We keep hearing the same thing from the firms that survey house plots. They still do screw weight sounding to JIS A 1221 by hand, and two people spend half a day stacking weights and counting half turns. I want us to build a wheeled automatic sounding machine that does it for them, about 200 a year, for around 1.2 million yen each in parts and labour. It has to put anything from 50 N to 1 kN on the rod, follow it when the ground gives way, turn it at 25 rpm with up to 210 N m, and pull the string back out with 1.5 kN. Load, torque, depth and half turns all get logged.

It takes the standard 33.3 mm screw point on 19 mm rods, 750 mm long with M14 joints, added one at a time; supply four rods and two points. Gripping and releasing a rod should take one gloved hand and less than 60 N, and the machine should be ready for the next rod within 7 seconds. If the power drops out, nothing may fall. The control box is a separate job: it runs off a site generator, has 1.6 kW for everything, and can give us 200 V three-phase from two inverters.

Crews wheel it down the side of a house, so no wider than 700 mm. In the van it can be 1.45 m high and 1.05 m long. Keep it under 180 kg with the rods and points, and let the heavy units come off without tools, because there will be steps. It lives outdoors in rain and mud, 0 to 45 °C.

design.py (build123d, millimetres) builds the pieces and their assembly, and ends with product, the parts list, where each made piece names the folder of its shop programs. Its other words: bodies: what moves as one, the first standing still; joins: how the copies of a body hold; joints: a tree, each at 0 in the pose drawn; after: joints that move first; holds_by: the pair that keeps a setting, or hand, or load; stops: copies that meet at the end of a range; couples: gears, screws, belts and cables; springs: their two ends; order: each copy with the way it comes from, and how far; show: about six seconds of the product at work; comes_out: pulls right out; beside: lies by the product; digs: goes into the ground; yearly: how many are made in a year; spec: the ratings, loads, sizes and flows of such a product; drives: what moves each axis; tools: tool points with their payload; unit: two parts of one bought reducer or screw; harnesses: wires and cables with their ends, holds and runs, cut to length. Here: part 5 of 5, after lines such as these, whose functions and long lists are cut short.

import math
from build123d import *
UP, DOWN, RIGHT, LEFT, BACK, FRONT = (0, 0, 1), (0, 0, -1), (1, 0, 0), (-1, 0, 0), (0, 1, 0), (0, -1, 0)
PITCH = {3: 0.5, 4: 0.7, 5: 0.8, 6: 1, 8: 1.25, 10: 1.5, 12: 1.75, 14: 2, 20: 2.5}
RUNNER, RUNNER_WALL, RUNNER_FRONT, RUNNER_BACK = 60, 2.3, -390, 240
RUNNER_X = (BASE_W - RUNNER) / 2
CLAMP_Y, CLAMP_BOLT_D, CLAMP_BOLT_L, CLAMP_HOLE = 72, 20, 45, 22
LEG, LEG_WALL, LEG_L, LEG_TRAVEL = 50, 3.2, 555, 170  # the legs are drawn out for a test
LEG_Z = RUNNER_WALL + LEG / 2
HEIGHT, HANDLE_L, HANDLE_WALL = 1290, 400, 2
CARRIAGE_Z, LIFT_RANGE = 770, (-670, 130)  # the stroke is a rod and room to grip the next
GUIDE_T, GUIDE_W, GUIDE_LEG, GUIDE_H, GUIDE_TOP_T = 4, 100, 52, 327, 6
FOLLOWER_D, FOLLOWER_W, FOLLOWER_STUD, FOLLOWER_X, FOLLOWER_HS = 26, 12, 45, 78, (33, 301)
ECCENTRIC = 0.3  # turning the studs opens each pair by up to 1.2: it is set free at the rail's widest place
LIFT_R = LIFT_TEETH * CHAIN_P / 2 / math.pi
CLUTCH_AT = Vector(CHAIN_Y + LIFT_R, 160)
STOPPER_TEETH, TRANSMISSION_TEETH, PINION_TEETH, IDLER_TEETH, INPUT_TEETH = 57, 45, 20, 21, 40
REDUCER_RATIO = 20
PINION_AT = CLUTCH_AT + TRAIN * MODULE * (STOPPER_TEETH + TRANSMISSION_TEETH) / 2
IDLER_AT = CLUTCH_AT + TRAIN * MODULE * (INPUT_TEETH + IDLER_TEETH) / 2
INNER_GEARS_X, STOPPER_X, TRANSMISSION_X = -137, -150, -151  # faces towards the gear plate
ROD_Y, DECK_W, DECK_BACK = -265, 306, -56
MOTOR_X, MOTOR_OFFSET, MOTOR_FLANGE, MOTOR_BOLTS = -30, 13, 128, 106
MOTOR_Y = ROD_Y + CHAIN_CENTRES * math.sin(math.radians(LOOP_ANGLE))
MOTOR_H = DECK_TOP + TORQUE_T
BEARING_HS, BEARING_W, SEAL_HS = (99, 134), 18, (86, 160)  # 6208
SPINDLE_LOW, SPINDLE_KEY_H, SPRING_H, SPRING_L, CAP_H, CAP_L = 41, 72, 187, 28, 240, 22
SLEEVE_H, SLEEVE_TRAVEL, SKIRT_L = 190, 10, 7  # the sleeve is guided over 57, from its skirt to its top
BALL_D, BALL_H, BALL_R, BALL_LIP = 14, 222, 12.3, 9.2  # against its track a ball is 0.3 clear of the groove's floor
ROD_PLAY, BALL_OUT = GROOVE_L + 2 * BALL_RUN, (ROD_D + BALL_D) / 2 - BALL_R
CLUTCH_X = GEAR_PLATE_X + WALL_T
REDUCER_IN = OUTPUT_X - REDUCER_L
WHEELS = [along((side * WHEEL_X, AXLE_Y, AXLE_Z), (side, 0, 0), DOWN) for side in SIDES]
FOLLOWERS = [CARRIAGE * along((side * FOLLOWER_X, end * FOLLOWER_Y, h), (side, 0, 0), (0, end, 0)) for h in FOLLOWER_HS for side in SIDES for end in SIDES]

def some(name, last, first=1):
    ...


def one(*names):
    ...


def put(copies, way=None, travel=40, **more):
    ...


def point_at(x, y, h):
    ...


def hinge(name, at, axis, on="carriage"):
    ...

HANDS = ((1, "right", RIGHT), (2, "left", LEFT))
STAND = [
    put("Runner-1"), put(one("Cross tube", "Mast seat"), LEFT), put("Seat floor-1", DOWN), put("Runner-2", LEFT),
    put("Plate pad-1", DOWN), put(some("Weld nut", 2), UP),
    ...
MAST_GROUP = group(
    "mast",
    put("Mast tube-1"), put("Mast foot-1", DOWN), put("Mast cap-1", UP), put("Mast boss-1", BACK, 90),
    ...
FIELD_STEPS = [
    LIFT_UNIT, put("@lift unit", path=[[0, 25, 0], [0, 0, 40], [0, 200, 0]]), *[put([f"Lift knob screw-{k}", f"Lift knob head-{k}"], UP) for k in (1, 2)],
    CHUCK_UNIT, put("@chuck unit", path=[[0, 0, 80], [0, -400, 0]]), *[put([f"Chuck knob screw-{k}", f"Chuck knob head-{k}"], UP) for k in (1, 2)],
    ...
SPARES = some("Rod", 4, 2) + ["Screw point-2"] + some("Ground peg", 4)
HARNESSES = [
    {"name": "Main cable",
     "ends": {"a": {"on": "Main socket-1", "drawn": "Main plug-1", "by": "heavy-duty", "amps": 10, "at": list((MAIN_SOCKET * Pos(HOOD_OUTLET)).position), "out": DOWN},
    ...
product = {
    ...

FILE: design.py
    "joints": [
        # Proximity switches end the lift's range; its buffers meet the seat 36 below it and the handle 21 above.
        # The final limit drops the contactor 8 above it. None is needed below, since the drive cannot push down.
        {"name": "lift", "type": "slide", "on": "stand", "moves": "carriage", "at": point_at(0, 0, GUIDE_H / 2), "axis": UP, "range": LIFT_RANGE},
        hinge("chuck", point_at(0, ROD_Y, BEARING_HS[1]), DOWN),
        hinge("rotation motor shaft", point_at(MOTOR_X, MOTOR_Y, MOTOR_H), DOWN),
        {"name": "sleeve", "type": "slide", "on": "chuck", "moves": "sleeve", "at": point_at(0, ROD_Y, BALL_H), "axis": DOWN, "range": [0, SLEEVE_TRAVEL]},
        # The rod may also swing a little about the balls
        {"name": "rod play", "type": "slide", "on": "chuck", "moves": "rod", "at": point_at(0, ROD_Y, BALL_H), "axis": UP, "range": [0, ROD_PLAY], "holds_by": "load"},
        hinge("lift sprocket", point_at(0, CLUTCH_AT.X, CLUTCH_AT.Y), RIGHT),
        hinge("clutch shaft", point_at(REDUCER_IN, CLUTCH_AT.X, CLUTCH_AT.Y), RIGHT),
        hinge("clutch input", point_at(CLUTCH_X, CLUTCH_AT.X, CLUTCH_AT.Y), RIGHT),
        hinge("lift motor shaft", point_at(CLUTCH_X, PINION_AT.X, PINION_AT.Y), RIGHT),
        hinge("idler", point_at(INNER_GEARS_X - 4, IDLER_AT.X, IDLER_AT.Y), RIGHT),
        *[hinge(f"follower {k}", (place * Pos(-ECCENTRIC, 0, -FOLLOWER_W / 2)).position, RIGHT) for k, place in enumerate(FOLLOWERS, 1)],
        *[joint for k, hand, (side, _, _) in HANDS for joint in (
            {"name": f"{hand} clamp", "type": "screw", "on": "stand", "moves": f"{hand} clamp", "at": [side * RUNNER_X, CLAMP_Y, RUNNER], "axis": UP,
             "pitch": PITCH[CLAMP_BOLT_D], "range": [0, 360 * 10], "comes_out": True},
            {"name": f"{hand} wheel slide", "type": "slide", "on": "stand", "moves": f"{hand} wheel slide", "at": [side * RUNNER_X, CLAMP_Y, LEG_Z], "axis": BACK,
             "range": [0, LEG_TRAVEL], "after": {f"{hand} clamp": 360}, "holds_by": [f"Clamp bolt-{k}", f"Wheel leg-{k}"]},
            hinge(f"{hand} wheel", WHEELS[k - 1].position, RIGHT, f"{hand} wheel slide"))],
    ],
    "stops": [
        {"joint": "sleeve", "at": 0, "between": one("Chuck sleeve", "Chuck cap")},
        {"joint": "sleeve", "at": SLEEVE_TRAVEL, "between": one("Chuck sleeve", "Chuck spindle")},
        *[{"joint": "rod play", "at": end, "between": one("Rod", "Chuck ball")} for end in (0, ROD_PLAY)],
        *[{"joint": f"{hand} wheel slide", "at": 0, "between": [f"Wheel post-{k}", f"Runner-{k}"]} for k, hand, _ in HANDS],
        *[{"joint": f"{hand} wheel slide", "at": LEG_TRAVEL, "between": [f"Leg stop-{k}", f"Clamp bolt-{k}"]} for k, hand, _ in HANDS],
    ],
    # Both one-way clutches stand as locked. In a test the lift's runs free while the powder clutch slips, and the chuck's when the rod spins ahead
    "couples": [
        {"follows": "lift sprocket", "drive": "lift", "ratio": math.degrees(1 / LIFT_R), "between": one("Lift sprocket", "Mast chain")},
        {"follows": "clutch shaft", "drive": "lift sprocket", "ratio": REDUCER_RATIO, "between": one("Reducer input", "Reducer output"), "unit": True},
        {"follows": "lift motor shaft", "drive": "clutch shaft", "ratio": -TRANSMISSION_TEETH / STOPPER_TEETH, "between": one("Stopper gear", "Transmission gear")},
        {"follows": "idler", "drive": "lift motor shaft", "ratio": -PINION_TEETH / IDLER_TEETH, "between": one("Idler gear", "Pinion shaft")},
        {"follows": "clutch input", "drive": "idler", "ratio": -IDLER_TEETH / INPUT_TEETH, "between": one("Input gear", "Idler gear")},
        {"follows": "rotation motor shaft", "drive": "chuck", "between": one("Drive sprocket", "Chuck sprocket"), "belt": "Chuck chain-1"},
        *[{"follows": f"follower {k}", "drive": "lift", "ratio": math.copysign(math.degrees(2 / FOLLOWER_D), -place.position.Y), "friction": True,
           "between": [f"Follower roller-{k}", "Rail-1" if place.position.X > 0 else "Rail-2"]} for k, place in enumerate(FOLLOWERS, 1)],
    ],
    "springs": [{"copy": "Chuck spring-1", "from": ["chuck", point_at(0, ROD_Y, SPRING_H)], "to": ["sleeve", point_at(0, ROD_Y, SPRING_H + SPRING_L)]}],
    "drives": [
        # Up to 60 Hz, 2.2 N m through 79:1 at 92 % gives the reducer its rated 160 N m: 2.75 kN on a 58 mm radius, at 133 mm/s. At 72 Hz the 400 W give
        # 2.3 kN at 160 mm/s. The inverter allows 130 % for starting: 208 N m on the reducer's 240 and the load ring's 300.
        # The rod's play is taken up at creep speed. A snatch at full speed gives 250 to 470 N m, by the depth at which the rod sticks: they bear 480 and 600.
        {"joint": "lift", "by": one("Lift motor", "Lift motor shaft"), "rated": 2650, "peak": 3500, "speed": 160, "brake": True},
        # 2700 rpm through 108:1 gives 25 rpm with 130 N m; at 60 Hz the motor's 2.2 N m give 210, where the inverter limits it.
        # The freewheel then carries 120 of its 325 N m, and 150 when a stone stops the rotor.
        {"joint": "chuck", "by": one("Rotation motor", "Rotation motor shaft"), "rated": 130, "peak": 210, "speed": 150, "brake": False},
    ],
    "tools": [{"on": "Chuck spindle-1", "at": point_at(0, ROD_Y, BALL_H), "payload_kg": 150}],  # the pull of 1.5 kN on the rods
    "harnesses": HARNESSES,
    "order": [*STAND, MAST_GROUP, put("@mast", UP, 100), put(some("Mast screw", 4), DOWN), *FIELD_STEPS, put(SPARES, UP)],
    "show": [
        {"move": {"lift": -110}, "seconds": 0.8},
        {"move": {"lift": -420, "chuck": 450}, "seconds": 3, "steady": True},
        {"move": {"sleeve": SLEEVE_TRAVEL}, "seconds": 0.3},
        {"move": {"sleeve": 0}, "seconds": 0.3},
        {"move": {"lift": 0}, "seconds": 2.7},
    ],
    "beside": SPARES,
    "digs": one("Rod", "Screw point"),
    "spec": {"grams": 160000, "size": [None, None, HEIGHT], "volts": 200, "watts": 1600, "use": "outdoor", "celsius": [0, 45],
             "loads": [{"joint": "chuck", "newton_metres": 210}, {"on": "Chuck spindle-1", "newtons": 1500, "way": DOWN, "at": point_at(0, ROD_Y, BALL_H)}]},
}
